**Expandable skatewheel gravity conveyor: product brief**

**Who and why**
- Dock and packing crews move cartons between trailers and benches, at a different spot each hour. They need an unpowered wheel conveyor that rolls into place, opens to the length needed and stores small.

**Cartons**
- Up to 30 kg, 450 mm or longer, 300 to 500 mm wide, 60 mm or higher.
- Cartons must be held at the discharge end and let off when wanted, without tools or loose parts. The hold must survive a 30 kg carton that has run the whole bed at its steepest.

**Size and mass**
- Wheel bed at least 6.5 m long when open.
- At most 2.1 m long when shut, over everything that sticks out.
- Shut, it passes a 900 mm doorway.
- At most 170 kg; two people handle it.

**Setting up**
- Wheel tops set level anywhere from 800 to 940 mm above the floor, to suit existing benches, in steps of 20 mm or less.
- Fall of up to 4% over the fully open bed.
- The open bed follows a curve of 3 m outside radius.
- It keeps the length it is set to.
- Grips suit a gloved hand, 100 mm wide and 30 mm deep.

**Loads**
- 298 kg on each metre (200 lb on each foot) of the open, standing bed, with no permanent bending.
- A 300 N pull on the empty bed at the end of its travel does no damage.

**Environment**
- Unheated docks: damp, dust, smooth concrete. No washing down.

**Making it**
- 1,500 a year.
- Our trade is press work, tube work and welding.
- New press tools only for parts needed more than 20,000 times a year.
- Two people assemble a bed. No joint may depend on a fitter's feel.

The designer's answer:

**What the loads come to**

The brief's 298 kg/m is 2.92 N on each millimetre. The 300 N pull on the empty, open bed is a separate case. The hardest blow is a carton running down the full drop into whatever holds it.

**From 2.1 m to 6.5 m**

Telescoping sections would need at least four lengths nested in one another. Each joint would then drop the wheel level or narrow the bed. A scissor lattice stretches evenly and keeps the wheels in one plane, so I take that.

The lattice has 54 crossings and 55 rows of wheels. Fully open, the rows stand 133 mm apart, so a 450 mm carton always has three rows under it. Wheels facing each other would stop the rows at 49.2 mm, or 2,657 mm over 54 pitches, which is too long. I therefore turn every other row end for end, and each wheel runs in against its neighbour's spacer: (49.2 + 12.7) / 2 = 30.95 mm a row.

**How many legs**

The lattices run unbroken through all the leg frames as one beam. With four bays at the brief's limits, the moment beside a frame is 2.92 × 1,613² / 8 = 950 Nm. That puts 433 N/mm² in links that yield at 355. Five bays would pass this sum at 277 N/mm², but pivot play and trailing casters add about a sixth and leave little in hand, so I take six. More is not better. Shut, nine rows put the frames 279 mm apart, and two casters trailing towards each other need 221 mm. Seven rows a bay would give only 217 mm.

**Links that are stiff but light**

There are three lattices, at the middle and 219.4 mm to each side. Only the outer two reach the legs, so they carry the bay. At the full rating that is 3,495 N × 1.197 m / 8 = 523 Nm over four links, or 131 Nm each at the centre hole.

- A flat 28 × 2 strip has about 255 mm³ there and would see 514 N/mm².
- A flat strip thick enough to match my section would add about 30 kg and break the mass limit.
- A channel 28 wide and 10 high in 2 mm S355 has about 548 mm³ and sees 239 N/mm². With play and casters at their worst I estimate 280, still to be tested.

The channel's lips fall towards the ends, where the wheels run beside them.

**Pivots that stay loose**

To steer the bed round a curve, the links must skew. Each rivet's solid shank is 5 mm long for 4 mm of links. The rods have shoulders, and their nuts tighten on these with 0.5 mm left at each end. No fitter can bind the lattice by overtightening.

Below the axles, most pivots are rivets. Sleeved rods replace them at every third lower pivot and at two centres a bay, to tie the lattices together. The 8 mm rods are 23MnB4. The fourteen in the leg frames are longer, bend more and are 42CrMo4.

**Holding the frames upright**

Each post carries a 6 mm stepped bracket with one axle in a hole and one lower rod in an upright slot. The lower rods rise 38.6 mm as the bed opens, and all fourteen slot ends stop it together. The scissors multiply a pull: 300 N × 54 / 0.674 / 14 = 1,717 N at each slot if shared evenly, and I allow 2,030 N for the worst one. The step leaves 10.3 mm behind the bracket for the rods' nuts.

**Height that cannot slip**

At the worst frame, 1.13 bays over two legs make 1,975 N a leg. With the bed's own weight, pivot play and trailing casters I estimate 2,140 N. A clamp screw turned by hand to 2 Nm grips with a few hundred newtons and would slide. A spring plunger with an 8 mm pin therefore drops into holes 15 mm apart in the inner leg, and bears on its wall at 2,140 / (8 × 1.5) = 178 N/mm² of 355. Its threaded barrel then presses out the play. The stroke is 330 mm, and 144 mm of leg stays in the post.

Posts end below the wheel tops, so wide cartons can overhang. A cross tube bolts into a socket on each post. Sleeves round the bolts keep the tubes from being crushed.

**Catching a runaway carton**

Two arms and a bar are held by four shoulder screws at the discharge end, and hang from the lower two when stowed. Swung up, notches pass the upper screws, and the stop drops 18 mm to lock by its own weight. The bar then stands 38 to 58 mm above the wheels.

I estimate 3,150 N from a 30 kg carton against a blocked frame. Each arm's 20 × 8 spine then sees 1,575 × 102 / 533 = 301 N/mm² of 355.

**Making 1,500 a year**

- Links (486,000 a year) and leg brackets (21,000) earn progressive dies. Rivets are headed.
- Handle brackets, handles and stop arms number 6,000 or fewer, so they are laser-cut, and bent where needed.
- Posts, legs and cross tubes are sawn from standard square tube with 1.5 mm walls: 45 mm for the posts, 40 mm for the legs and cross tubes that go inside. The post's inner seam is scarfed so that the leg slides.
- Rods get zinc flake, which needs no acid bath and so puts no hydrogen into hardened steel. Links and inner legs are zinc-plated; posts, cross tubes and stop are powder-coated.
- Skate wheels, casters, index plungers, caps, nylon washers and fasteners are bought.

**Building it**

1. Weld and coat the posts, legs, handles and stop.
2. Rivet three lattices and stand them in a jig with sleeves, washers and leg brackets. Push the cross rods through.
3. Lay in the wheels row by row and push each axle through. Tighten the nuts on the shoulders.
4. Bring on the right posts, cross tubes and left posts, and bolt them.
5. Slide in the legs with their casters; fit knobs, caps, handles and stop.

**Check against the brief**

- Open length: met, 54 × 133 + 49 = 7,231 mm over the wheels.
- Shut length: met, 1,671 + 2 × 110.5 = 1,892 mm with casters trailing outwards.
- Doorway: met, 762 mm with casters swung out sideways.
- Mass: met at about 154 kg. That misses my own budget of 134 kg; links and rivets alone are 48, so they must get lighter or the budget be reset. Two people can roll the bed; whether they can raise it frame by frame is to be tested.
- Heights: met, 724 to 1,054 mm in 15 mm steps.
- Fall: met, 330 / 7,182 = 4.6% on average, with three or four holes from frame to frame.
- Cartons: met for length (three rows under 450 mm), width (424 mm of wheels, with room to overhang) and height (60 mm against a stop that starts at 38). A 30 kg carton puts 67 kg/m on the bed, under a quarter of the rating. Anything under 38 mm high slips beneath the stop.
- Rating: to be tested. The stresses worked out above stay below yield.
- Pull: to be tested. The bed must be opened empty, since with the full rating on it a 300 N pull brings the links to yield.
- Stop: met for use without tools or loose parts; its strength is to be tested. After the hardest blow I expect the handle brackets to keep a set of about 0.5 mm. Further blows could add to it, so they need thicker sheet, or S355 in place of S235.
- Curve: to be tested. I expect 3° between rows, about 2.5 m outside radius.
- Keeping its length: missed. Four braked casters hold the ends, but on an empty bed I expect them to skid at about 130 N, and a runaway carton, at up to 3,150 N, would push the discharge end outwards. The bed needs a lock against this at any set length before release; the brakes' hold against shutting is still to be tested, as is what the carton's blow does to the locked lattices.
- Grips: met, 116 × 37 mm clear.
- Damp and dust: to be tested.
- Press tools: met; links, leg brackets and the legs' foot plates each number 21,000 a year or more.
- No joint by feel: met in the lattice, where rivet shanks and rod shoulders set the play. The screws of frames, handles and stop still need tightening torques on the drawings. Assembly by two people: to be tested.

Other points stay open. At full rating the leg axles bow about 12 mm, though they spring back, at 590 N/mm² of 1,240. Sag can take 0.8% off the fall under a carton, so one hole a frame (1.25%) is marginal and must be tried with cartons before the instructions allow it. Casters are rated 135 kg rolling, so a loaded bed must not be moved. Links pinch while shutting, and only the handles keep hands away. Guards can't cover the links from above, since cartons need the wheels bare, so the yellow cap on each post is stamped with a pinch warning, and the instructions have the bed shut by its handles alone. That doesn't remove the hazard: guards at the sides, over the outer links, have yet to be worked out. The length lock and these guards must together stay within the 16 kg in hand. How the lock grips at any length, straight or curved, and passes 3,150 N into the frames is still to be worked out, and the model lacks it.

design.py (build123d, millimetres) builds the pieces and their assembly, and ends with product, the parts list, where each made piece names the folder of its shop programs. Its other words: bodies: what moves as one, the first standing still; joins: how the copies of a body hold; joints: a tree, each at 0 in the pose drawn; stops: copies that meet at the end of a range; loops: pins that close a linkage; couples: gears, screws, belts and cables; followers: pushed along until they touch; order: each copy with the way it comes from, and how far; show: about six seconds of the product at work; set: formed after fitting; carries: the load of its use; yearly: how many are made in a year; spec: the ratings, loads, sizes and flows of such a product; tools: tool points with their payload. Part 1 of 2:

FILE: design.py
"""Expandable skatewheel gravity conveyor. x across the bed, y along it from the discharge end, z up."""
from math import asin, cos, degrees, radians, sin, sqrt, tan

from build123d import *


# ---------------------------------------------------------------- main sizes
WIDTH = 584
BED_HEIGHT = 724
LEG_STROKE = 330
BAYS, ROWS_PER_BAY = 6, 9
PITCH = 81
OPEN_PITCH = 133  # 7.3 m over all when open, 1.8 m when shut
RATING = 2.92  # N on each mm of bed
PLAY = 0.1  # between neighbours on an axle
END_PLAY = 0.5  # under each axle nut, so that the links can skew in a curve

# skate wheels and what lies between them
WHEEL_D, WHEEL_W, WHEEL_EDGE, WHEEL_RIM = 49.2, 15, 2, 4
WHEEL_WEB_D, WHEEL_WEB_W, WHEEL_RACE_D, WHEEL_RACE_W = 35, 6, 29, 14
HUB_D, HUB_L, HUB_BORE = 13, 25.4, 8.1
SHIELD_GAP = 0.2  # between shell and hub
SPACER_D, SPACER_BORE = 12.7, 8.7
LONG_SPACER = 37.6
WASHER_D, WASHER_BORE = 16, 8.4
BRACKET_SPACER = 9

# scissor links
LINK_L, LINK_W, LINK_H, LINK_T, LINK_BEND_R = 238, 28, 10, 2, 3
LIP_END, LIP_CREST = 2, 50  # the lips rise from 2 beyond the end holes, and keep their full height over 50
PIVOT_D, PIVOT_HOLE = 8, 8.1
RIVET_HEAD_D, RIVET_HEAD_H = 14, 3
RIVET_TAIL_D, RIVET_TAIL_H, RIVET_BORE, RIVET_PLAY = 12, 1.6, 5.5, 1
LOWER_ROD_EVERY = 3
CENTRE_ROD_AT = (1, 7)  # crossings of a bay that carry a cross rod
AXLE_END_D, AXLE_END_PITCH, AXLE_END_L, END_CHAMFER = 6, 1, 8.5, 0.8
AXLE_NUT_AF, AXLE_NUT_H, AXLE_NUT_CROWN, AXLE_FLANGE_D, AXLE_FLANGE_T = 10, 7.3, 1.5, 14.2, 1.1  # DIN 6927 M6

# leg frames
POST, INNER, TUBE_R = 45, 40, 4  # EN 10305-5 square tubes
POST_WALL, INNER_WALL = 1.5, 1.5  # the tubes nest with 2 of play, and 0.8 at their limits of size and coat
POST_L = 544
INNER_L = 468
PLUG_T, PLUG_PLAY, PLUG_HOLE = 4, 0.3, 15
WELD_NUT_AF, WELD_NUT_H, WELD_NUT_PILOT_D, WELD_NUT_PILOT_H = 19, 10, 14.8, 1.4  # DIN 929 M12
SOCKET_L, CROSS_UP, CROSS_BOLT_IN = 46, 47, 27
CROSS_END_GAP = 5
CRUSH_D, CRUSH_HOLE, CRUSH_PROUD = 12, 12.5, 0.5  # sleeve round each cross bolt
KNOB_UP, PAD_W, PAD_H, PAD_T = 134, 30, 32, 10
KNOB_D, KNOB_H, KNOB_GRIP_H, KNOB_HUB_D, KNOB_LOBES, KNOB_FLUTE_D = 38, 22, 11, 18, 7, 11
KNOB_LOBE_R, KNOB_EDGE_R = 3, 2
BARREL_D, BARREL_PITCH, BARREL_L, BARREL_HOLE, KNOB_TURNS = 16, 1.5, 20, 17, 9
PLUNGER_D, PLUNGER_OUT, PLUNGER_LEAD = 8, 6, 1.5
HEIGHT_STEP, HEIGHT_HOLE = 15, 8.5  # each step from frame to frame gives the open bed 1.25 % of fall
CAP_T = 4
CAP_BODY, CAP_WALL, CAP_RIBS, CAP_RIB_PITCH, CAP_RIB_T = 37, 2, 3, 4, 1
SIGN_R, SIGN_LINE, SIGN_DEPTH = 20, 2, 0.2  # pinch warning, hot-stamped into each cap
SCREW_D, SCREW_PITCH, SCREW_HOLE = 8, 1.25, 9
SHORT_SCREW_L, POST_SCREW_L, CROSS_BOLT_L = 16, 20, 60
BUTTON_D, BUTTON_H, BUTTON_RIM, BUTTON_FLAT_D, BUTTON_R, BUTTON_KEY, BUTTON_KEY_DEPTH = 14, 4.4, 0.7, 6, 8, 5, 2.6  # ISO 7380 head
SOCKET_HEAD_D, SOCKET_HEAD_H, SOCKET_KEY, SOCKET_KEY_DEPTH = 13, 8, 6, 4  # ISO 4762 head
NUT_AF, NUT_H, LOCK_NUT_H = 13, 6.8, 9.2  # M8, ISO 4032 and ISO 7040
INSERT_D, INSERT_HOLE, INSERT_HEAD_D = 11, 11.1, 12  # M8 blind rivet nut with a small countersunk head
INSERT_L, INSERT_BULGE_D, INSERT_BULGE_H = 14, 14, 2  # as set

# leg bracket, measured down from the axle
BRACKET_W, BRACKET_T, BRACKET_L, BRACKET_BEND_R, BRACKET_CORNER_R = 37, 6, 284, 14, 4
UPPER_STEP, LOWER_STEP, STEP_ANGLE = 22, 118, 35
UPPER_SCREW, LOWER_SCREW = 67, 266
SLOT_W, KEYHOLE_D, KEYHOLE_DOWN = 8.4, 12, 240  # the axle's hole is as wide as the slot, so that the axle can bow
BOSS_D = 16

# handles and package stop
SHEET_T, SHEET_R = 3, 3
WRAP_T, WRAP_R, WRAP_GAP = 4, 4, 0.4  # the handle bracket carries the package stop
FLANGE_IN = 1  # from the post's inner face to the flange's
HANDLE_DOWN, HANDLE_H, HANDLE_W, HANDLE_OUT = 75, 122, 45, 40
FLANGE_OUT, FLANGE_CORNER_R, PIN_OUT, PIN_SPAN = 67, 3, 55, 92
PIN_D, PIN_SHOULDER, PIN_HEAD_D, PIN_HEAD_H, PIN_THREAD_L, PIN_HOLE = 10, 12, 16, 7, 13, 8.2  # ISO 7379, M8
PIN_KEY, PIN_KEY_DEPTH = 5, 4.2
PIN_WASHER_T = 1.6  # ISO 7089
ARM_W, ARM_T, ARM_L, ARM_TAIL, ARM_CORNER_R = 40, 8, 222, 14, 10
ARM_PLAY = 1
ARM_SLOT, ARM_SPINE, STOP_DROP, NOTCH_H, NOTCH_R = 11, 20, 18, 15, 3  # the spine is what stands behind the slots
BAR_H, BAR_WALL, BAR_R = 20, 1.5, 2.5
VENT_D, VENT_IN = 4, 20

# casters
CASTER_H, CASTER_D, CASTER_W, TRAIL = 142, 125, 32, 48
TYRE_BORE, TYRE_EDGE_R, GUARD_D, GUARD_GAP, GUARD_DEPTH = 102, 10, 88, 2, 3
FORK_W, FORK_T, FORK_TOP, FORK_EYE_R, FORK_BACK = 52, 2.5, 133, 12, 32
FORK_SKIRT, FORK_EYE_ANGLES = 14, (228, 20)
RACE_D, RACE_H, RACE_EDGE_R, HEX_AF, HEX_H = 52, 5, 3, 13, 5
STEM_D, STEM_PITCH, STEM_L, KINGPIN_D, KINGPIN_HEAD_D, CASTER_AXLE_D = 12, 1.75, 25, 14, 20, 10
STEM_HEX_AF, STEM_HEX_H = 30, 6  # for the spanner; it lies in the post's mouth when the leg is right in
PEDAL_W, PEDAL_T, PEDAL_PIN_D, PEDAL_PIN_X, PEDAL_PIN_Z, PEDAL_PRESS = 32, 2, 5, 14, 125, 6
PEDAL_HOOD_X, PEDAL_TIP_X, PEDAL_TIP_Z = 62, 75, 123
CASTER_HEADINGS = ((155, 155), (62, 57), (225, 175), (70, 62), (-25, 0), (-35, 0), (30, 45))  # left and right of each frame

# ---------------------------------------------------------------- sizes that follow
AXLE_Z = BED_HEIGHT - WHEEL_D / 2
LEG_FOOT_Z = CASTER_H + STEM_HEX_H
HEIGHT_HOLES = [KNOB_UP - STEM_HEX_H + out for out in range(0, LEG_STROKE + 1, HEIGHT_STEP)]  # above the inner leg's foot
KNOB_RELEASE = 360  # degrees by which a knob is slackened before it is pulled
POST_X = (WIDTH - POST) / 2
POST_FACE = POST_X - POST / 2
SHUT_PITCH = (WHEEL_D + SPACER_D) / 2
LINK_ROOM = LINK_T + PLAY  # half the room that a lattice takes on an axle
SHORT_SPACER = (HUB_L + LONG_SPACER) / 2
SLEEVE_L = 4 * HUB_L + 3 * LONG_SPACER + 6 * PLAY
LATTICE_X = SLEEVE_L + 2 * PLAY + 2 * LINK_ROOM
BED_X = LATTICE_X + LINK_ROOM + PLAY
BRACKET_X = BED_X + BRACKET_SPACER + PLAY
BRACKET_STEP = POST_FACE - BRACKET_X - BRACKET_T
STEP_RUN = BRACKET_STEP / tan(radians(STEP_ANGLE))
AXLE_SHANK = 2 * (LATTICE_X + LINK_ROOM + END_PLAY)  # shoulder to shoulder
LEG_AXLE_SHANK = 2 * (BRACKET_X + BRACKET_T + END_PLAY)
LIP_ROOT = LINK_BEND_R + LINK_T
WEB_W = LINK_W - 2 * LIP_ROOT
BEND_END = sqrt(LINK_W**2 - WEB_W**2) / 2  # beyond an end hole, where the bends run out into the round end
RIVET_GRIP = 2 * LINK_T + RIVET_PLAY
CROSS_L = 2 * (POST_FACE - CROSS_END_GAP)
TUBE_PLAY = (POST - INNER) / 2 - POST_WALL  # a side; knob and cross bolt push their inner tube against the far wall
CRUSH_L = POST - POST_WALL - INNER_WALL + CRUSH_PROUD  # from the cross tube's floor out through the socket's roof
CROSS_HOLES = (CROSS_BOLT_IN - CROSS_END_GAP, CROSS_L - CROSS_BOLT_IN + CROSS_END_GAP)
PLUG_W, PLUG_R = INNER - 2 * INNER_WALL - PLUG_PLAY, TUBE_R - INNER_WALL
UPPER_SCREW_UP, LOWER_SCREW_UP, HANDLE_BOLT_UP = (AXLE_Z - down - CASTER_H for down in (UPPER_SCREW, LOWER_SCREW, HANDLE_DOWN))  # above the post's foot
WRAP_END = POST / 2 - TUBE_R
WRAP = POST / 2 + WRAP_GAP + WRAP_T
FLANGE_X = POST_FACE - FLANGE_IN
HANDLE_Z = AXLE_Z - HANDLE_DOWN
STOP_Z = HANDLE_Z - PIN_SPAN / 2
ARM_X = FLANGE_X + WRAP_T + PIN_WASHER_T + ARM_PLAY
ARM_OFFSET = ARM_SLOT / 2 + ARM_SPINE - ARM_W / 2  # from the line of the slots to the arm's middle
BASE = (Align.CENTER, Align.CENTER, Align.MIN)
HANG = (Align.CENTER, Align.CENTER, Align.MAX)


def depth(pitch):
    """From an axle down to the lower pivots."""
    return sqrt(LINK_L**2 - pitch**2)


def swing(pitch):
    """Degrees by which the links turn from where they stand to that pitch."""
    return degrees(asin(pitch / LINK_L) - asin(PITCH / LINK_L))


SLOT_TOP = depth(OPEN_PITCH) + (SLOT_W - PIVOT_D) / 2  # all guide rods meet it together when the bed is fully open


# ---------------------------------------------------------------- bed
def make_link():
    """Pressed channel, whose lips are highest at the centre hole, where it bends most. Top hole at the origin, length along x, back on z = 0."""
    middle = LINK_L / 2
    with BuildSketch(Plane.YZ.offset(-BEND_END)) as bend:
        with Locations((WEB_W / 2, LIP_ROOT)):
            Rectangle(LINK_H, LINK_H, align=(Align.MIN, Align.MAX))
            Circle(LINK_BEND_R / 2, mode=Mode.SUBTRACT)
    run_out = Solid.extrude_linear_with_rotation(bend.sketch.face(), (-BEND_END, WEB_W / 2, LIP_ROOT), (BEND_END - LIP_END, 0, 0), 90)
    with BuildPart() as link:
        with BuildSketch(Plane.YZ.offset(-BEND_END)):
            RectangleRounded(LINK_W, 2 * LINK_H, LIP_ROOT, align=(Align.CENTER, Align.MIN))
            offset(amount=-LINK_T, mode=Mode.SUBTRACT)
        extrude(amount=middle + BEND_END)
        with BuildSketch(Plane.XZ):  # lips
            Polygon((-BEND_END, 0), (middle, 0), (middle, LINK_H), (middle - LIP_CREST / 2, LINK_H), (-LIP_END, LIP_ROOT), (-BEND_END, LIP_ROOT), align=None)
        extrude(amount=LINK_W, both=True, mode=Mode.INTERSECT)
        add([run_out, run_out.mirror(Plane.XZ)], mode=Mode.SUBTRACT)
        with BuildSketch():  # round end
            with BuildLine():
                nose = ThreePointArc((-BEND_END, WEB_W / 2), (-LINK_W / 2, 0), (-BEND_END, -WEB_W / 2))
                Line(nose @ 1, nose @ 0)
            make_face()
        extrude(amount=LINK_T)
        mirror(about=Plane.YZ.offset(middle))
        with Locations((0, 0), (middle, 0), (LINK_L, 0)):
            Hole(PIVOT_HOLE / 2)
    return link.part


def make_pivot_rivet():
    """Semi-tubular rivet as set: its solid shank is longer than the two links, which stay free."""
    with BuildPart() as rivet:
        Cylinder(RIVET_HEAD_D / 2, RIVET_HEAD_H, align=BASE)
        chamfer(rivet.edges().sort_by(Axis.Z)[-1], RIVET_HEAD_H / 2)
        Cylinder(PIVOT_D / 2, RIVET_GRIP, align=HANG)
        with Locations((0, 0, -RIVET_GRIP)):
            Cylinder(RIVET_TAIL_D / 2, RIVET_TAIL_H, align=HANG)
        chamfer(rivet.edges().sort_by(Axis.Z)[0], RIVET_TAIL_H / 2)
        with Locations((0, 0, -RIVET_GRIP - RIVET_TAIL_H)):
            Cylinder(RIVET_BORE / 2, RIVET_TAIL_H, align=BASE, mode=Mode.SUBTRACT)
    return rivet.part


def shouldered_rod(shank):
    """Centred on the origin. The plain shank runs through all links and brackets; the nuts on its M6 ends tighten on its shoulders."""
    with BuildPart() as rod:
        Cylinder(AXLE_END_D / 2, shank + 2 * AXLE_END_L)
        chamfer(rod.edges().filter_by(GeomType.CIRCLE), AXLE_END_PITCH / 2)
        Cylinder(PIVOT_D / 2, shank)
    return rod.part


def make_axle():
    return shouldered_rod(AXLE_SHANK)


def make_leg_axle():
    return shouldered_rod(LEG_AXLE_SHANK)


def ring(outside, bore, length):
    with BuildPart() as tube:
        Cylinder(outside / 2, length, align=BASE)
        Hole(bore / 2)
    return tube.part


def make_long_spacer():
    return ring(SPACER_D, SPACER_BORE, LONG_SPACER)


def make_short_spacer():
    return ring(SPACER_D, SPACER_BORE, SHORT_SPACER)


def make_rod_sleeve():
    return ring(SPACER_D, SPACER_BORE, SLEEVE_L)


def make_link_washer():
    # Takes the place of the second link on the rods of the end frames
    return ring(WASHER_D, WASHER_BORE, LINK_T)


def make_bracket_spacer():
    # Keeps a leg bracket off the links' lips
    return ring(WASHER_D, WASHER_BORE, BRACKET_SPACER)


def make_skate_wheel():
    """The pressed steel shell, which runs on one row of balls round its hub."""
    rim, web, race, eye = WHEEL_D / 2, WHEEL_WEB_D / 2, WHEEL_RACE_D / 2, HUB_D / 2 + SHIELD_GAP
    side = [(rim, WHEEL_W / 2), (rim - WHEEL_RIM, WHEEL_W / 2), (web, WHEEL_WEB_W / 2), (race, WHEEL_WEB_W / 2),
            (race - WHEEL_RIM, WHEEL_RACE_W / 2), (eye, WHEEL_RACE_W / 2)]
    with BuildPart() as wheel:
        with BuildSketch(Plane.XZ) as section:
            Polygon(*[(r, HUB_L / 2 + z) for r, z in side], *[(r, HUB_L / 2 - z) for r, z in reversed(side)], align=None)
            fillet(section.vertices().group_by(Axis.X)[-1], WHEEL_EDGE)  # rolled edges
        revolve(axis=Axis.Z)
    return wheel.part


def make_wheel_hub():
    """The wheel's hardened inner race; it stands still between the spacers."""
    return ring(HUB_D, HUB_BORE, HUB_L)


# ---------------------------------------------------------------- leg frames
def box_tube(width, height, wall, radius, length):
    with BuildPart() as tube:
        with BuildSketch():
            RectangleRounded(width, height, radius)
            RectangleRounded(width - 2 * wall, height - 2 * wall, radius - wall, mode=Mode.SUBTRACT)
        extrude(amount=length)
    return tube.part


def bent_strip(middle_line, thickness, radius):
    """Section of a sheet that is bent at each corner of its middle line."""
    with BuildSketch() as section:
        with BuildLine():
            FilletPolyline(*middle_line, radius=radius + thickness / 2)
        trace(line_width=thickness)
    return section.sketch


def make_leg_bracket():
    """Axle hole at the origin, length along x; the middle steps up in z to lie on the post."""
    low, high = BRACKET_T / 2, BRACKET_T / 2 + BRACKET_STEP
    section = bent_strip([(-BRACKET_W / 2, low), (UPPER_STEP, low), (UPPER_STEP + STEP_RUN, high), (LOWER_STEP, high),
                          (LOWER_STEP + STEP_RUN, low), (BRACKET_L, low)], BRACKET_T, BRACKET_BEND_R)
    with BuildPart() as bracket:
        with BuildSketch(Plane.XZ):
            add(section)
        extrude(amount=BRACKET_W / 2, both=True)
        with BuildSketch() as outline:
            Rectangle(BRACKET_L, BRACKET_W, align=(Align.MIN, Align.CENTER))
            fillet(outline.vertices().group_by(Axis.X)[-1], BRACKET_CORNER_R)
            Circle(BRACKET_W / 2)
            Circle(SLOT_W / 2, mode=Mode.SUBTRACT)
            with Locations((UPPER_SCREW, 0), (LOWER_SCREW, 0)):
                Circle(SCREW_HOLE / 2, mode=Mode.SUBTRACT)
            with Locations(((SLOT_TOP + KEYHOLE_DOWN) / 2, 0)):
                SlotCenterToCenter(KEYHOLE_DOWN - SLOT_TOP, SLOT_W, mode=Mode.SUBTRACT)
            with Locations((KEYHOLE_DOWN, 0)):
                Circle(KEYHOLE_D / 2, mode=Mode.SUBTRACT)
        extrude(amount=BRACKET_STEP + BRACKET_T, mode=Mode.INTERSECT)
    return bracket.part


def make_post():
    """Stands on z = 0; its +x face looks at the bed."""
    tube = box_tube(POST, POST, POST_WALL, TUBE_R, POST_L)
    with BuildPart() as post:
        add(tube)
        with BuildSketch(Plane.YZ):
            with Locations((0, KNOB_UP)):
                Circle(BARREL_HOLE / 2)
            with Locations((0, UPPER_SCREW_UP), (0, LOWER_SCREW_UP)):  # the lower one lets the tap through the boss
                Circle(SCREW_HOLE / 2)
        extrude(amount=POST, mode=Mode.SUBTRACT)
        with Locations([Plane((0, way * POST / 2, HANDLE_BOLT_UP), z_dir=(0, way, 0)) for way in (-1, 1)]):
            CounterSinkHole(INSERT_HOLE / 2, INSERT_HEAD_D / 2, 2 * POST_WALL, counter_sink_angle=90)
    return post.part


def bolted_tube(size, wall, length, bolts):
    """Its +x wall is the floor, which the cross bolts clamp; their sleeves drop in through the roof."""
    blank = box_tube(size, size, wall, TUBE_R, length)
    with BuildPart() as tube:
        add(blank)
        for hole, way in ((SCREW_HOLE, 1), (CRUSH_HOLE, -1)):
            with BuildSketch(Plane.YZ):
                with Locations([(0, along) for along in bolts]):
                    Circle(hole / 2)
            extrude(amount=way * size, mode=Mode.SUBTRACT)
    return tube.part


def make_socket():
    return bolted_tube(POST, POST_WALL, SOCKET_L, [CROSS_BOLT_IN])


def make_cross_tube():
    return bolted_tube(INNER, INNER_WALL, CROSS_L, CROSS_HOLES)


def make_crush_sleeve():
    # Carries the cross bolt's pull from its head down to the floors of cross tube and socket
    return ring(CRUSH_D, SCREW_HOLE, CRUSH_L)


def make_knob_pad():
    with BuildPart() as pad:
        with BuildSketch():
            Rectangle(PAD_H, PAD_W)
        extrude(amount=PAD_T)
        Hole(BARREL_D / 2)  # M16 x 1.5
    return pad.part


def make_bracket_boss():
    return ring(BOSS_D, SCREW_D, BRACKET_STEP)  # tapped M8


def make_inner_leg():
    """Stands on z = 0. The knob's plunger springs into one of the holes in its +x face and carries the load."""
    tube = box_tube(INNER, INNER, INNER_WALL, TUBE_R, INNER_L)
    with BuildPart() as leg:
        add(tube)
        with BuildSketch(Plane.YZ):
            with Locations([(0, up) for up in HEIGHT_HOLES]):
                Circle(HEIGHT_HOLE / 2)
        extrude(amount=INNER, mode=Mode.SUBTRACT)
    return leg.part


def make_leg_plug():
    """Closes the inner leg's foot and seats the caster; its hole centres the weld nut."""
    with BuildPart() as plug:
        with BuildSketch():
            RectangleRounded(PLUG_W, PLUG_W, PLUG_R)
        extrude(amount=PLUG_T)
        Hole(PLUG_HOLE / 2)
    return plug.part


def make_post_cap():
    """Ribbed tube plug as fitted, head on z = 0. Its ribs are 43 across when free, and fold 0.5 a side in the post."""
    bore = POST - 2 * POST_WALL
    with BuildPart() as cap:
        with BuildSketch():
            RectangleRounded(POST, POST, TUBE_R)
        extrude(amount=CAP_T, taper=1)
        fillet(cap.edges().group_by(Axis.Z)[-1], CAP_WALL / 2)
        with BuildSketch():
            RectangleRounded(CAP_BODY, CAP_BODY, TUBE_R)
        extrude(amount=-CAP_RIBS * CAP_RIB_PITCH)
        with BuildSketch(*[Plane.XY.offset(-rib * CAP_RIB_PITCH) for rib in range(1, CAP_RIBS + 1)]):
            RectangleRounded(bore, bore, TUBE_R - POST_WALL)
        extrude(amount=CAP_RIB_T)
        with BuildSketch():
            RectangleRounded(CAP_BODY - 2 * CAP_WALL, CAP_BODY - 2 * CAP_WALL, TUBE_R - CAP_WALL)
        extrude(amount=-CAP_RIBS * CAP_RIB_PITCH, mode=Mode.SUBTRACT)
        with BuildSketch(Plane.XY.offset(CAP_T)):  # the sign's border; it points to the bed, to be read from outside
            with Locations((-SIGN_R / 4, 0)):
                RegularPolygon(SIGN_R, 3)
                RegularPolygon(SIGN_R - 2 * SIGN_LINE, 3, mode=Mode.SUBTRACT)
        extrude(amount=-SIGN_DEPTH, mode=Mode.SUBTRACT)
    return cap.part


def make_knob_barrel():
    """The knob's threaded part, which holds the plunger's spring; screwed home, its end presses the leg against the post's far wall."""
    return ring(BARREL_D, PLUNGER_D + PLAY, BARREL_L)


def make_knob():
    """Star knob on a hardened plunger with a coned tip, which points to -z. Turned, it drives the barrel; pulled, it frees the leg."""
    with BuildPart() as knob:
        with BuildSketch(Plane.XY.offset(KNOB_H - KNOB_GRIP_H)) as star:
            Circle(KNOB_D / 2)
            with PolarLocations(KNOB_D / 2 + KNOB_FLUTE_D / 5, KNOB_LOBES):
                Circle(KNOB_FLUTE_D / 2, mode=Mode.SUBTRACT)
            fillet(star.vertices(), KNOB_LOBE_R)
        extrude(amount=KNOB_GRIP_H)
        fillet(knob.edges().group_by(Axis.Z)[-1], KNOB_EDGE_R)
        Cylinder(KNOB_HUB_D / 2, KNOB_H - KNOB_GRIP_H, align=BASE)
        Cylinder(PLUNGER_D / 2, BARREL_L + PLUNGER_OUT, align=HANG)
        chamfer(knob.edges().sort_by(Axis.Z)[0], PLUNGER_LEAD)
    return knob.part


# ---------------------------------------------------------------- caster: origin on the floor under the swivel, wheel trailing to +x
def make_caster_stem():
    crown = FORK_TOP - FORK_T - PLAY
    with BuildPart() as stem:
        with Locations((0, 0, CASTER_H)):
            Cylinder(RACE_D / 2, RACE_H, align=HANG)
        fillet(stem.edges().sort_by(Axis.Z)[-1], RACE_EDGE_R)
        with BuildSketch(Plane.XY.offset(CASTER_H)):
            RegularPolygon(STEM_HEX_AF / 2, 6, major_radius=False)
        extrude(amount=STEM_HEX_H)
        with Locations((0, 0, CASTER_H)):
            Cylinder(STEM_D / 2, STEM_HEX_H + STEM_L, align=BASE)
            Cylinder(KINGPIN_D / 2, CASTER_H - crown, align=HANG)
        with Locations((0, 0, crown)):
            Cylinder(KINGPIN_HEAD_D / 2, FORK_T, align=HANG)
    return stem.part


def caster_fork(braked):
    """One pressing serves both casters; in the plain one the hole for the pedal's pin stays open."""
    nose, hub = FORK_W / 2, Vector(TRAIL, CASTER_D / 2)
    front, back = (hub + Vector(FORK_EYE_R, 0).rotate(Axis.Z, angle) for angle in FORK_EYE_ANGLES)
    with BuildPart() as fork:
        with BuildSketch():
            with Locations((TRAIL, 0)):
                SlotCenterToCenter(2 * TRAIL, FORK_W)
        extrude(amount=FORK_TOP)
        fillet(fork.edges().group_by(Axis.Z)[-1], FORK_T)
        with BuildSketch():
            with Locations((TRAIL, 0)):
                SlotCenterToCenter(2 * TRAIL, FORK_W - 2 * FORK_T)
        extrude(amount=FORK_TOP - FORK_T, mode=Mode.SUBTRACT)
        with BuildSketch(Plane.XZ):  # cheek
            with BuildLine():
                Polyline(back, (FORK_BACK, FORK_TOP + 1), (-nose - 1, FORK_TOP + 1), (-nose - 1, FORK_TOP - FORK_SKIRT), front)
                RadiusArc(front, back, -FORK_EYE_R)
            make_face()
        extrude(amount=FORK_W, both=True, mode=Mode.INTERSECT)
        with Locations((0, 0, FORK_TOP)):  # ball track
            Cone(nose - FORK_T - 0.5, nose - 2 * FORK_T, CASTER_H - RACE_H - FORK_TOP - PLAY, align=BASE)
            Cylinder(KINGPIN_D / 2 + PLAY, 4 * FORK_T, mode=Mode.SUBTRACT)
        with BuildSketch(Plane.XZ):  # pedal pin
            with Locations((PEDAL_PIN_X, PEDAL_PIN_Z)):
                Circle(PEDAL_PIN_D / 2)
        extrude(amount=nose + 1, both=True, mode=Mode.ADD if braked else Mode.SUBTRACT)
        with BuildSketch(Plane.XZ):  # axle bolt
            with Locations(hub):
                Circle(CASTER_AXLE_D / 2)
        extrude(amount=nose, both=True)
        with BuildSketch(Plane.XZ.offset(nose), Plane.XZ.offset(-nose - HEX_H)):  # its head and nut
            with Locations(hub):
                RegularPolygon(HEX_AF / 2, 6, major_radius=False)
        extrude(amount=HEX_H)
    return fork.part


def make_caster_fork():
    return caster_fork(braked=False)


def make_braked_caster_fork():
    return caster_fork(braked=True)


def make_caster_wheel():
    """Centre with its thread guards; axis z."""
    with BuildPart() as wheel:
        Cylinder(TYRE_BORE / 2, CASTER_W)
        with BuildSketch(Plane.XY.offset(CASTER_W / 2), Plane.XY.offset(-CASTER_W / 2)):
            Circle(GUARD_D / 2 + GUARD_GAP)
            Circle(GUARD_D / 2, mode=Mode.SUBTRACT)
        extrude(amount=GUARD_DEPTH, both=True, mode=Mode.SUBTRACT)
        Cylinder(CASTER_AXLE_D, FORK_W - 2 * FORK_T - 2 * PLAY)
        Hole(CASTER_AXLE_D / 2 + PLAY / 2)
    return wheel.part


def make_caster_tyre():
    with BuildPart() as tyre:
        Cylinder(CASTER_D / 2, CASTER_W)
        fillet(tyre.edges().filter_by(GeomType.CIRCLE), TYRE_EDGE_R)
        Hole(TYRE_BORE / 2)
    return tyre.part


def make_brake_pedal():
    """Lever whose underside is the brake shoe; it rocks on the pin in the fork."""
    neck = FORK_TOP - FORK_T - 1
    shoe, hood = neck - PEDAL_T, FORK_BACK + PEDAL_T
    with BuildPart() as pedal:
        with BuildSketch(Plane.XZ):
            Polygon((PEDAL_PIN_X, neck), (PEDAL_PIN_X, shoe), (PEDAL_HOOD_X - PEDAL_T, shoe), (PEDAL_TIP_X, PEDAL_TIP_Z), (PEDAL_TIP_X, PEDAL_TIP_Z + PEDAL_T),
                    (PEDAL_HOOD_X + PEDAL_T, shoe), (PEDAL_HOOD_X, FORK_TOP + 1), (hood, FORK_TOP + PEDAL_T), (hood, neck), align=None)
            with Locations((PEDAL_PIN_X, PEDAL_PIN_Z)):
                Circle(PEDAL_PIN_D)
                Circle(PEDAL_PIN_D / 2 + PLAY / 2, mode=Mode.SUBTRACT)
        extrude(amount=PEDAL_W / 2, both=True)
        with BuildSketch(Plane.XZ):
            with Locations((PEDAL_PIN_X, PEDAL_PIN_Z)):
                Circle(PEDAL_PIN_D / 2 + 1)
                Circle(PEDAL_PIN_D / 2 + PLAY / 2, mode=Mode.SUBTRACT)
        extrude(amount=FORK_W / 2 - FORK_T - PLAY, both=True)
    return pedal.part


# ---------------------------------------------------------------- end fittings
def make_handle_bracket():
    """Wraps three sides of a post about the z axis, open to +x; the flange for the stop's pins points to -y."""
    wall, flange = WRAP - WRAP_T / 2, (POST - WRAP_T) / 2 + FLANGE_IN
    section = bent_strip([(WRAP_END, wall), (-wall, wall), (-wall, -wall), (flange, -wall), (flange, -FLANGE_OUT)], WRAP_T, WRAP_R)
    with BuildPart() as bracket:
        extrude(section, amount=HANDLE_H / 2, both=True)
        flange_corners = bracket.edges().filter_by(Axis.X).group_by(Axis.Y)[0]
        back_corners = bracket.edges().filter_by(Axis.Y).group_by(Axis.Y)[-1]
        fillet(flange_corners + back_corners, FLANGE_CORNER_R)
        with BuildSketch(Plane.XZ):
            Circle(SCREW_HOLE / 2)
        extrude(amount=WRAP, both=True, mode=Mode.SUBTRACT)
        with BuildSketch(Plane.YZ):
            with Locations((-PIN_OUT, PIN_SPAN / 2), (-PIN_OUT, -PIN_SPAN / 2)):
                Circle(PIN_HOLE / 2)
        extrude(amount=POST, mode=Mode.SUBTRACT)
    return bracket.part


def make_handle():
    """Strap bent to a U; its ends lie on x = 0."""
    out, half = HANDLE_OUT - SHEET_T / 2, (HANDLE_H - SHEET_T) / 2
    section = bent_strip([(0, half), (-out, half), (-out, -half), (0, -half)], SHEET_T, SHEET_R)
    with BuildPart() as handle:
        with BuildSketch(Plane.XZ):
            add(section)
        extrude(amount=HANDLE_W / 2, both=True)
    return handle.part


def make_stop_arm():
    """Hangs from the origin along +x. Swung up, the notch takes the upper pin and the arm drops along both slots."""
    with BuildPart() as arm:
        with BuildSketch() as outline:
            with Locations((-ARM_TAIL, ARM_OFFSET)):
                Rectangle(ARM_TAIL + ARM_L, ARM_W, align=(Align.MIN, Align.CENTER))
            fillet(outline.vertices().group_by(Axis.X)[0], ARM_CORNER_R)
            with Locations((STOP_DROP / 2, 0), (PIN_SPAN + STOP_DROP / 2, 0)):
                SlotOverall(STOP_DROP + PIN_D + 2 * PLAY, ARM_SLOT, mode=Mode.SUBTRACT)
            with Locations((PIN_SPAN, ARM_SLOT / 2)):
                RectangleRounded(NOTCH_H, ARM_W, NOTCH_R, align=(Align.CENTER, Align.MAX), mode=Mode.SUBTRACT)
            fillet([v for v in outline.vertices().group_by(Axis.Y)[0] if abs(v.X - PIN_SPAN) < NOTCH_H], NOTCH_R)
        extrude(amount=ARM_T)
    return arm.part


def make_pin_washer():
    """300 HV; spreads the load of a stop pin's shoulder over the flange."""
    return ring(WASHER_D, WASHER_BORE, PIN_WASHER_T)


def make_stop_bar():
    """The arms close both its ends, so it has a vent for welding; +x is the underside as it hangs."""
    tube = box_tube(BAR_H, ARM_W, BAR_WALL, BAR_R, 2 * ARM_X)
    with BuildPart() as bar:
        add(tube)
        with BuildSketch(Plane.YZ):
            with Locations((0, VENT_IN)):
                Circle(VENT_D / 2)
        extrude(amount=BAR_H, mode=Mode.SUBTRACT)
    return bar.part


# ---------------------------------------------------------------- fasteners
def make_stop_pin():
    """ISO 7379 shoulder screw; the shoulder stands on z = 0."""
    with BuildPart() as pin:
        Cylinder(SCREW_D / 2, PIN_THREAD_L, align=HANG)
        Cylinder(PIN_D / 2, PIN_SHOULDER, align=BASE)
        with Locations((0, 0, PIN_SHOULDER)):
            Cylinder(PIN_HEAD_D / 2, PIN_HEAD_H, align=BASE)
        chamfer(pin.edges().sort_by(Axis.Z)[-1], END_CHAMFER)
        with BuildSketch(Plane.XY.offset(PIN_SHOULDER + PIN_HEAD_H)):
            RegularPolygon(PIN_KEY / 2, 6, major_radius=False)
        extrude(amount=-PIN_KEY_DEPTH, mode=Mode.SUBTRACT)
    return pin.part


def make_button_screw(length):
    """ISO 7380 M8."""
    crown, rim = (BUTTON_FLAT_D / 2, BUTTON_H), (BUTTON_D / 2, BUTTON_RIM)
    with BuildPart() as screw:
        with BuildSketch(Plane.XZ):
            with BuildLine():
                Polyline(crown, (0, BUTTON_H), (0, -length), (SCREW_D / 2, -length), (SCREW_D / 2, 0), (BUTTON_D / 2, 0), rim)
                RadiusArc(rim, crown, -BUTTON_R)
            make_face()
        revolve(axis=Axis.Z)
        with BuildSketch(Plane.XY.offset(BUTTON_H)):
            RegularPolygon(BUTTON_KEY / 2, 6, major_radius=False)
        extrude(amount=-BUTTON_KEY_DEPTH, mode=Mode.SUBTRACT)
    return screw.part


def make_handle_bolt():
    """ISO 4762 M8."""
    with BuildPart() as bolt:
        Cylinder(SCREW_D / 2, SHORT_SCREW_L, align=HANG)
        Cylinder(SOCKET_HEAD_D / 2, SOCKET_HEAD_H, align=BASE)
        chamfer(bolt.edges().sort_by(Axis.Z)[-1], END_CHAMFER)
        with BuildSketch(Plane.XY.offset(SOCKET_HEAD_H)):
            RegularPolygon(SOCKET_KEY / 2, 6, major_radius=False)
        extrude(amount=-SOCKET_KEY_DEPTH, mode=Mode.SUBTRACT)
    return bolt.part


def make_rivet_nut():
    """As set: its head is flush with z = 0, and its shank has folded to a bulge behind the post's wall."""
    body, head, bulge, fold = INSERT_D / 2, INSERT_HEAD_D / 2, INSERT_BULGE_D / 2, POST_WALL + INSERT_BULGE_H
    with BuildPart() as nut:
        with BuildSketch(Plane.XZ):
            Polygon((SCREW_D / 2, 0), (head, 0), (body, body - head), (body, -POST_WALL), (bulge, -POST_WALL), (bulge, -fold),
                    (body, -fold), (body, -INSERT_L), (SCREW_D / 2, -INSERT_L), align=None)
        revolve(axis=Axis.Z)
    return nut.part


def make_weld_nut():
    """DIN 929, as welded: its three projections have melted down."""
    with BuildPart() as nut:
        with BuildSketch():
            RegularPolygon(WELD_NUT_AF / 2, 6, major_radius=False)
        extrude(amount=WELD_NUT_H)
        Cylinder(WELD_NUT_PILOT_D / 2, WELD_NUT_PILOT_H, align=HANG)
        Hole(STEM_D / 2)
    return nut.part


def hexagon_nut(thread, across_flats, height, crown=0):
    """A lock nut ends in a crown, which grips the thread."""
    with BuildPart() as nut:
        with BuildSketch():
            RegularPolygon(across_flats / 2, 6, major_radius=False)
        extrude(amount=height - crown)
        if crown:
            with Locations((0, 0, height - crown)):
                Cone(0.47 * across_flats, 0.4 * across_flats, crown, align=BASE)
        Hole(thread / 2)
    return nut.part


def make_pin_nut():
    return hexagon_nut(SCREW_D, NUT_AF, NUT_H)


def make_lock_nut():
    return hexagon_nut(SCREW_D, NUT_AF, LOCK_NUT_H, LOCK_NUT_H - NUT_H)


def make_axle_nut():
    """Its flange keeps the outer link or the bracket on the shank."""
    hexagon = hexagon_nut(AXLE_END_D, AXLE_NUT_AF, AXLE_NUT_H, AXLE_NUT_CROWN)
    flange = ring(AXLE_FLANGE_D, AXLE_END_D, AXLE_FLANGE_T)
    with BuildPart() as nut:
        add([hexagon, flange])
    return nut.part


# ---------------------------------------------------------------- where the copies go, and how they move
X, Y, Z = Vector(1, 0, 0), Vector(0, 1, 0), Vector(0, 0, 1)
SIDES = {"left": -1, "right": 1}
LATTICES = {"left": -LATTICE_X, "middle": 0, "right": LATTICE_X}
CROSSINGS = BAYS * ROWS_PER_BAY
ROW_Y = [row * PITCH for row in range(CROSSINGS + 1)]
FRAME_ROWS = range(0, len(ROW_Y), ROWS_PER_BAY)
END_ROWS = {FRAME_ROWS[0]: -1, FRAME_ROWS[-1]: 1}  # and the way each looks along y; these frames have the handles and the brakes
ROW_HALVES = (["Skate wheel", "Long spacer"] * 3 + ["Skate wheel"],  # from the middle outward
              ["Short spacer"] + ["Skate wheel", "Long spacer"] * 2 + ["Skate wheel", "Short spacer"])
ALONG_AXLE = {"Skate wheel": HUB_L, "Long spacer": LONG_SPACER, "Short spacer": SHORT_SPACER}

FIRST_LEG = "leg 1 left"
OPENING = {"name": "opening", "range": [swing(SHUT_PITCH), swing(OPEN_PITCH)], "holds_by": ["Brake pedal-1", "Braked caster tyre-1"]}  # the first links' hinge: all others follow, and the bed goes from 1.8 to 7.3 m

places, bodies, stages = {}, {FIRST_LEG: []}, {}
joins, joints, loops, couples, followers, stops, groups = [], [], [], [], [], [], []
rows, guides, brackets = [], [], []  # the copies on each axle; each frame's guide rod and its two brackets
lower_pivots = {}  # by the row above: the body of its pin


def put(piece, body, stage, origin, z_dir=Z, x_dir=None):
    """Places one more copy, on a body and in a stage of assembly, and gives its name."""
    x_dir = x_dir or (X if abs(z_dir.Z) == 1 else -Z)
    places.setdefault(piece, []).append(Location(Plane(origin, x_dir, z_dir)))
    name = f"{piece}-{len(places[piece])}"
    bodies.setdefault(body, []).append(name)
    stages.setdefault(stage, []).append(name)
    return name


def step(copies, way, travel):
    return {"put": copies, "from": way, "travel": travel}


def group(stage, first, *steps):
    """A unit that is built aside and goes on in that stage."""
    name = f"{stage} {len(stages.setdefault(stage, [])) + 1}"
    groups.append({"group": name, "steps": [{"put": first}, *steps]})
    stages[stage].append("@" + name)


def hinge(moves, on, at, axis, **more):
    joints.append({"name": moves, "type": "hinge", "on": on, "moves": moves, "at": at, "axis": axis, **more})


def frame_at(row):
    return f"frame {row // ROWS_PER_BAY + 1}"


def axle(row):
    """An axle stays with its leg frame, or lies free in the links."""
    return frame_at(row) if row in FRAME_ROWS else f"axle {row + 1}"


def wheels(row):
    return f"wheels {row + 1}"


def falling(row):
    """The three links that run from this row's axle down to the next lower pivot."""
    return f"falling links {row + 1}"


def rising(row):
    """The three links that cross them, up to the next axle."""
    return f"rising links {row + 1}"


def carrier(row):
    """What bears a row's axle: a leg frame, or the links that rise to it."""
    return frame_at(row) if row in FRAME_ROWS else rising(row - 1)


def place_rod(body, at, stage, through_brackets=False, filler_side=0):
    """An axle or cross rod with a lock nut tight on each shoulder; all that lies between them stays free."""
    piece, shank = ("Leg axle", LEG_AXLE_SHANK) if through_brackets else ("Axle", AXLE_SHANK)
    rod = put(piece, body, stage, at, X)
    for hand, side in SIDES.items():
        put("Axle nut", body, f"{hand} {stage} nuts", at + X * side * shank / 2, X * side, Y)
        if through_brackets:
            put("Bracket spacer", body, f"{hand} bracket spacers", at + X * side * BED_X, X * side)
    for lattice, x in LATTICES.items() if filler_side else ():
        put("Link washer", body, f"{lattice} fillers {filler_side}", at + X * (x + filler_side * PLAY), X * filler_side)
    return rod


def place_cross_rod(name, links, at, **kind):
    """A sleeved rod that ties the three lattices together and is free to turn in them."""
    hinge(name, links, at, X)
    for hand, side in SIDES.items():
        put("Rod sleeve", name, f"{hand} sleeves", at + X * side * (LINK_ROOM + PLAY), X * side)
    return place_rod(name, at, "cross rod", **kind)


def place_guide_rod(row, links, at):
    """The cross rod that runs in the slots of a frame's brackets, and so keeps its posts upright."""
    name = f"guide rod {row // ROWS_PER_BAY + 1}"
    guides.append(place_cross_rod(name, links, at, through_brackets=True, filler_side=-END_ROWS.get(row, 0)))
    loops.append({"between": [frame_at(row), name], "type": "slot", "at": at, "axis": X, "along": Z})
    return name


def place_pivot(row, at, links, rod=None):
    """A pivot on a row's falling links: a cross rod of that name, or else a rivet in each lattice. Gives the pin's body."""
    if rod:
        place_cross_rod(rod, falling(row), at)
        return rod
    rivets = [put("Pivot rivet", falling(row), f"{lattice} rivets", at + X * (x + LINK_ROOM - RIVET_GRIP), -X) for lattice, x in LATTICES.items()]
    joins.extend([rivet, link, "stake"] for rivet, link in zip(rivets, links))  # the rolled tail only keeps it in, and both links turn on it
    return falling(row)


def place_row(row):
    """An axle with its spacers and hubs, and seven wheels that spin on them; every other row is turned end for end, so that the wheels nest."""
    at = Vector(0, ROW_Y[row], AXLE_Z)
    place_rod(axle(row), at, "axle", row in FRAME_ROWS, END_ROWS.get(row, 0))
    if row:
        hinge(axle(row), rising(row - 1), at, X)
    hinge(wheels(row), axle(row), at, X)
    rows.append({piece: [] for piece in ALONG_AXLE})
    for half, hand in zip(ROW_HALVES, reversed(SIDES) if row % 2 else SIDES):
        way, out = X * SIDES[hand], LINK_ROOM + PLAY
        for piece in half:
            spins, nearer = piece == "Skate wheel", SIDES[hand] if out > LATTICE_X / 2 else -SIDES[hand]  # the side of its nearer lattice
            seat = (row, spins, nearer), at + way * out, way
            rows[row][piece].append(put(piece, wheels(row) if spins else axle(row), *seat))
            if spins:
                put("Wheel hub", axle(row), *seat)
            out += ALONG_AXLE[piece] + PLAY


def place_crossing(row):
    """The six links between one axle and the next, with their centre and lower pivots. The lattices run unbroken through all frames."""
    place = row % ROWS_PER_BAY
    top = Vector(0, ROW_Y[row], AXLE_Z)
    next_top, foot = top + Y * PITCH, top - Z * depth(PITCH)
    next_foot = foot + Y * PITCH
    centre = (top + next_foot) / 2
    down, up = [], []
    for lattice, x in LATTICES.items():
        down.append(put("Link", falling(row), f"{lattice} falling", top + X * (x + PLAY), X, next_foot - top))
        up.append(put("Link", rising(row), f"{lattice} rising", next_top + X * (x - PLAY), -X, foot - next_top))
    hinge(falling(row), carrier(row), top, X, **({} if row else OPENING))
    pin = place_pivot(row, centre, down, f"centre rod {row + 1}" if place in CENTRE_ROD_AT else None)
    hinge(rising(row), pin, centre, X)
    if row:  # closes a rhombus, which hands the angle of one crossing on to the next
        loops.append({"between": [lower_pivots[row], rising(row)], "at": foot, "axis": X})
    else:
        place_guide_rod(row, rising(row), foot)
    if row + 1 in FRAME_ROWS:
        lower_pivots[row + 1] = place_guide_rod(row + 1, falling(row), next_foot)
    else:
        lower_pivots[row + 1] = place_pivot(row, next_foot, down, None if (row + 1) % LOWER_ROD_EVERY else f"lower rod {row + 2}")


def place_caster(leg, tag, floor, heading, braked):
    trail = Vector(cos(radians(heading)), sin(radians(heading)), 0)
    across, hub = Z.cross(trail), floor + trail * TRAIL + Z * CASTER_D / 2
    kind, swivel, roll, brake = "Braked caster" if braked else "Caster", f"swivel {tag}", f"caster wheel {tag}", f"brake {tag}"
    stem, fork = put(f"{kind} stem", leg, None, floor), put(f"{kind} fork", swivel, None, floor, Z, trail)
    parts = [stem, fork, put(f"{kind} wheel", roll, None, hub, across), put(f"{kind} tyre", roll, None, hub, across)]
    hinge(swivel, leg, floor + Z * FORK_TOP, Z)
    hinge(roll, swivel, hub, across)
    if braked:  # the shoe presses the tread and stays over centre
        parts.append(pedal := put("Brake pedal", brake, None, floor, Z, trail))
        hinge(brake, swivel, floor + trail * PEDAL_PIN_X + Z * PEDAL_PIN_Z, across, range=[0, PEDAL_PRESS], holds_by=[pedal, fork])
    return parts


def place_leg(row, hand, heading):
    """A welded post with its bracket, and the inner leg, knob and caster."""
    frame, inward = frame_at(row), X * -SIDES[hand]
    tag = f"{row // ROWS_PER_BAY + 1} {hand}"
    floor = Vector(SIDES[hand] * POST_X, ROW_Y[row], 0)
    face, leg_floor = floor + inward * POST / 2, floor - inward * TUBE_PLAY
    socket_at, knob_at = face + Z * (CASTER_H + CROSS_UP), face + Z * (CASTER_H + KNOB_UP)
    upper, lower = face + Z * (AXLE_Z - UPPER_SCREW), face + Z * (AXLE_Z - LOWER_SCREW)

    post = put("Post", frame, None, floor + Z * CASTER_H, Z, inward)
    welded = [put(piece, frame, None, at, inward) for piece, at in (("Socket", socket_at), ("Knob pad", knob_at), ("Bracket boss", lower))]
    joins.extend([copy, post, "weld"] for copy in welded)  # MIG fillets
    inserts = [(put("Rivet nut", frame, None, floor + way * POST / 2 + Z * HANDLE_Z, way), way) for way in (-Y, Y)]  # any post takes a handle
    joins.extend([insert, post, "stake"] for insert, _ in inserts)  # set after coating
    group(f"{hand} post", [post], step(welded, inward, 30), *[step([insert], way, 20) for insert, way in inserts])
    joins.append([put("Post cap", frame, "caps", floor + Z * (CASTER_H + POST_L), Z, inward), post, "press"])

    brackets.append(put("Leg bracket", frame, None, face + inward * (BRACKET_STEP + BRACKET_T) + Z * AXLE_Z, -inward))
    group(f"{hand} brackets", brackets[-1:], step([put("Post screw", frame, None, upper + inward * BRACKET_T, inward)], inward, 30))
    put("Lock nut", frame, f"{hand} post nuts", upper - inward * POST_WALL, -inward, Y)
    put("Bracket screw", frame, f"{hand} lower screws", lower + inward * (BRACKET_STEP + BRACKET_T), inward)
    bolt_head = socket_at + inward * CROSS_BOLT_IN + Z * (POST / 2 + CRUSH_PROUD)
    put("Crush sleeve", frame, "crush sleeves", bolt_head, -Z)
    put("Cross bolt", frame, "cross bolts", bolt_head)
    put("Lock nut", frame, "cross nuts", socket_at + inward * CROSS_BOLT_IN - Z * POST / 2, -Z)

    leg, clamp, plunger = f"leg {tag}", f"knob {tag}", f"plunger {tag}"
    tube, plug = (put(piece, leg, None, leg_floor + Z * LEG_FOOT_Z, Z, inward) for piece in ("Inner leg", "Leg plug"))
    nut = put("Weld nut", leg, None, leg_floor + Z * (LEG_FOOT_Z + PLUG_T))
    joins.append([nut, plug, "weld"])  # projection weld
    joins.append([plug, tube, "weld"])  # MIG, ground flush
    caster = place_caster(leg, tag, leg_floor, heading, braked=row in END_ROWS)
    group("inner leg", [plug], step([nut], Z, 20), step([tube], Z, 30), step(caster, -Z, 40))  # the stem goes in with thread locker
    leg_face = leg_floor + inward * INNER / 2 + Z * (CASTER_H + KNOB_UP)
    barrel = put("Knob barrel", clamp, f"{hand} knobs", leg_face, inward)
    knob = put("Knob", plunger, f"{hand} knobs", leg_face + inward * BARREL_L, inward)
    joints.append({"name": clamp, "type": "screw", "on": frame, "moves": clamp, "at": knob_at, "axis": inward, "pitch": BARREL_PITCH, "range": [0, KNOB_TURNS * 360], "comes_out": True})
    joints.append({"name": plunger, "type": "slide", "on": clamp, "moves": plunger, "at": knob_at, "axis": inward, "range": [0, PLUNGER_OUT]})
    stops.append({"joint": plunger, "at": 0, "between": [knob, barrel]})
    freed = {clamp: KNOB_RELEASE, plunger: PLUNGER_OUT}
    slide = {"name": leg, "type": "slide", "at": leg_floor + Z * (CASTER_H + KNOB_UP), "range": [0, LEG_STROKE], "holds_by": [knob, tube]}
    if leg == FIRST_LEG:  # it pulls right out like the others, and a user lifts one frame at a time, in any order
        joints.insert(0, {**slide, "on": leg, "moves": frame, "axis": Z, "after": freed})
    else:
        joints.append({**slide, "on": frame, "moves": leg, "axis": -Z, "after": {**freed, FIRST_LEG: LEG_STROKE}, "comes_out": True})
    stops.append({"joint": leg, "at": 0, "between": [caster[0], post]})


def place_frame(row, headings):
    """Two legs, and the cross tube that is clamped to the floor of their sockets."""
    end = Vector(-CROSS_L / 2, ROW_Y[row], CASTER_H + CROSS_UP - TUBE_PLAY)
    put("Cross tube", frame_at(row), "cross tubes", end, X)
    for hand, heading in zip(SIDES, headings):
        place_leg(row, hand, heading)


def place_handles(row, outward):
    """The same bracket serves both sides, turned over; its flange points away from the bed."""
    for hand, side in SIDES.items():
        at, inward = Vector(side * POST_X, ROW_Y[row], HANDLE_Z), X * -side
        bracket = put("Handle bracket", frame_at(row), None, at, outward.cross(inward), inward)
        handle = put("Handle", frame_at(row), None, at - inward * WRAP, Z, inward)
        joins.append([handle, bracket, "weld"])  # MIG fillets
        group(f"{hand} handle", [bracket], step([handle], -inward, 20))
        for face, way in (("front", -Y), ("back", Y)):
            put("Handle bolt", frame_at(row), f"{face} handle bolts", at + way * WRAP, way)


def place_stop():
    pivot = Vector(0, -PIN_OUT, STOP_Z)
    bar = put("Stop bar", "stop", None, pivot - X * ARM_X + Y * ARM_OFFSET - Z * (ARM_L - BAR_H / 2), X)
    left, right = (put("Stop arm", "stop", None, pivot + X * x, X) for x in (-ARM_X - ARM_T, ARM_X))
    joins.extend([arm, bar, "weld"] for arm in (left, right))  # MIG fillets
    group("stop", [bar], step([left], -X, 20), step([right], X, 20))
    for hand, side in SIDES.items():
        for at in (pivot, pivot + Z * PIN_SPAN):
            put("Pin washer", "frame 1", "pin washers", at + X * side * (FLANGE_X + WRAP_T), X * side)
            put("Stop pin", "frame 1", f"{hand} pins", at + X * side * (FLANGE_X + WRAP_T + PIN_WASHER_T), X * side)
            put("Pin nut", "frame 1", f"{hand} pin nuts", at + X * side * FLANGE_X, X * -side)
    joints.append({"name": "stop", "type": "turn-slide", "on": "frame 1", "moves": "stop", "at": pivot, "axis": Z, "about": -X,
                   "range": {"turn": [0, 180], "slide": [-STOP_DROP, 0]}, "holds_by": "hand"})
    pivot_pin, upper_pin = stages["left pins"]
    stops.append({"joint": "stop.turn", "at": 180, "between": [left, upper_pin]})
    followers.append({"joint": "stop.slide", "between": [left, pivot_pin, upper_pin], "toward": -1})  # stowed it hangs by its slots; upright, its weight drops it into the lock


# The bed is steered into a curve by its play: 1 under each rivet and 2 to 3 along each rod let a row fan out by 3 degrees,
# a radius of 1.5 m with the bed half shut and 2.3 m with the outer side fully open. The joints run it straight
for row in range(CROSSINGS):
    place_row(row)
    place_crossing(row)
place_row(CROSSINGS)
for row, headings in zip(FRAME_ROWS, CASTER_HEADINGS):
    place_frame(row, headings)
for row, way in END_ROWS.items():
    place_handles(row, Y * way)
place_stop()
stops.append({"joint": "opening", "at": swing(SHUT_PITCH), "between": [rows[0]["Skate wheel"][0], rows[1]["Short spacer"][0]]})
stops.append({"joint": "opening", "at": swing(OPEN_PITCH), "between": [guides[0], brackets[0]]})


def from_outside(stage, travel):
    """One step for each side; a negative travel brings the copies from the middle."""
    return [step(stages[f"{hand} {stage}"], X * (side if travel > 0 else -side), abs(travel)) for hand, side in SIDES.items()]


def from_left(*names):
    """Stages that are laid into the jig, each beside the one before."""
    return [step(stages[name], -X, 30) for name in names]


def pushed_through(rod):
    return step([rod], -X, WIDTH)

def row_in(row):
    """Wheels and spacers slide along the links' channels into a comb between the lattices, and their axle is pushed through them."""
    laid = [step(stages[row, spins, side], (Y * side * PITCH + Z * depth(PITCH)) / LINK_L, 60) for spins in (True, False) for side in SIDES.values()]
    return [*laid, pushed_through(stages["axle"][row])]


for lattice in LATTICES:
    group(f"{lattice} lattice", stages[f"{lattice} falling"], step(stages[f"{lattice} rising"], -X, 20), step(stages[f"{lattice} rivets"], -X, 20))
order = [
    *groups,
    {"put": stages["right lattice"]},  # stands in a jig, which has cradles for the sleeves, washers and brackets
    step(stages["right fillers 1"], X, 30),
    *from_left("right fillers -1", "right sleeves", "middle fillers 1", "middle lattice", "middle fillers -1"),
    *from_left("left sleeves", "left fillers 1", "left lattice", "left fillers -1"),
    *from_outside("bracket spacers", 30),
    *from_outside("brackets", 30),
    *[pushed_through(rod) for rod in stages["cross rod"]],
    *from_outside("cross rod nuts", 20),
    *[move for row in range(len(ROW_Y)) for move in row_in(row)],
    *from_outside("axle nuts", 20),
    step(stages["right post"], X, 80),
    step(stages["cross tubes"], -X, 60),
    step(stages["left post"], -X, 80),
    *[{"put": stages[f"{hand} post nuts"], "path": [X * side * POST_SCREW_L, Z * 80]} for hand, side in SIDES.items()],
    *from_outside("lower screws", -30),  # with thread locker
    step(stages["crush sleeves"], Z, CRUSH_L + 10),
    step(stages["cross bolts"], Z, CROSS_BOLT_L + 5),
    step(stages["cross nuts"], -Z, 20),
    step(stages["inner leg"], -Z, INNER_L + 20),
    *from_outside("knobs", -30),
    step(stages["caps"], Z, 30),
    *from_outside("handle", 60),
    step(stages["front handle bolts"], -Y, 25),  # both with thread locker
    step(stages["back handle bolts"], Y, 25),
    step(stages["stop"], -Y, 60),
    step(stages["pin washers"], -Y, 40),
    *from_outside("pins", 25),
    *from_outside("pin nuts", -20),  # with thread locker
]

if __name__ == "__main__":
    def copies(piece, shape):
        return [place * shape for place in places.get(piece, [])]

    assembly = Compound(children=[
        *copies("Post", make_post()),  # Post
        *copies("Socket", make_socket()),  # Socket
        *copies("Knob pad", make_knob_pad()),  # Knob pad
        *copies("Bracket boss", make_bracket_boss()),  # Bracket boss
        *copies("Rivet nut", make_rivet_nut()),  # Rivet nut
        *copies("Post cap", make_post_cap()),  # Post cap
        *copies("Cross tube", make_cross_tube()),  # Cross tube
        *copies("Crush sleeve", make_crush_sleeve()),  # Crush sleeve
        *copies("Leg bracket", make_leg_bracket()),  # Leg bracket
        *copies("Inner leg", make_inner_leg()),  # Inner leg
        *copies("Leg plug", make_leg_plug()),  # Leg plug
        *copies("Weld nut", make_weld_nut()),  # Weld nut
        *copies("Knob barrel", make_knob_barrel()),  # Knob barrel
        *copies("Knob", make_knob()),  # Knob
        *copies("Caster stem", make_caster_stem()),  # Caster stem
        *copies("Caster fork", make_caster_fork()),  # Caster fork
        *copies("Caster wheel", make_caster_wheel()),  # Caster wheel
        *copies("Caster tyre", make_caster_tyre()),  # Caster tyre
        *copies("Braked caster stem", make_caster_stem()),  # Braked caster stem
        *copies("Braked caster fork", make_braked_caster_fork()),  # Braked caster fork
        *copies("Braked caster wheel", make_caster_wheel()),  # Braked caster wheel
        *copies("Braked caster tyre", make_caster_tyre()),  # Braked caster tyre
        *copies("Brake pedal", make_brake_pedal()),  # Brake pedal
        *copies("Link", make_link()),  # Link
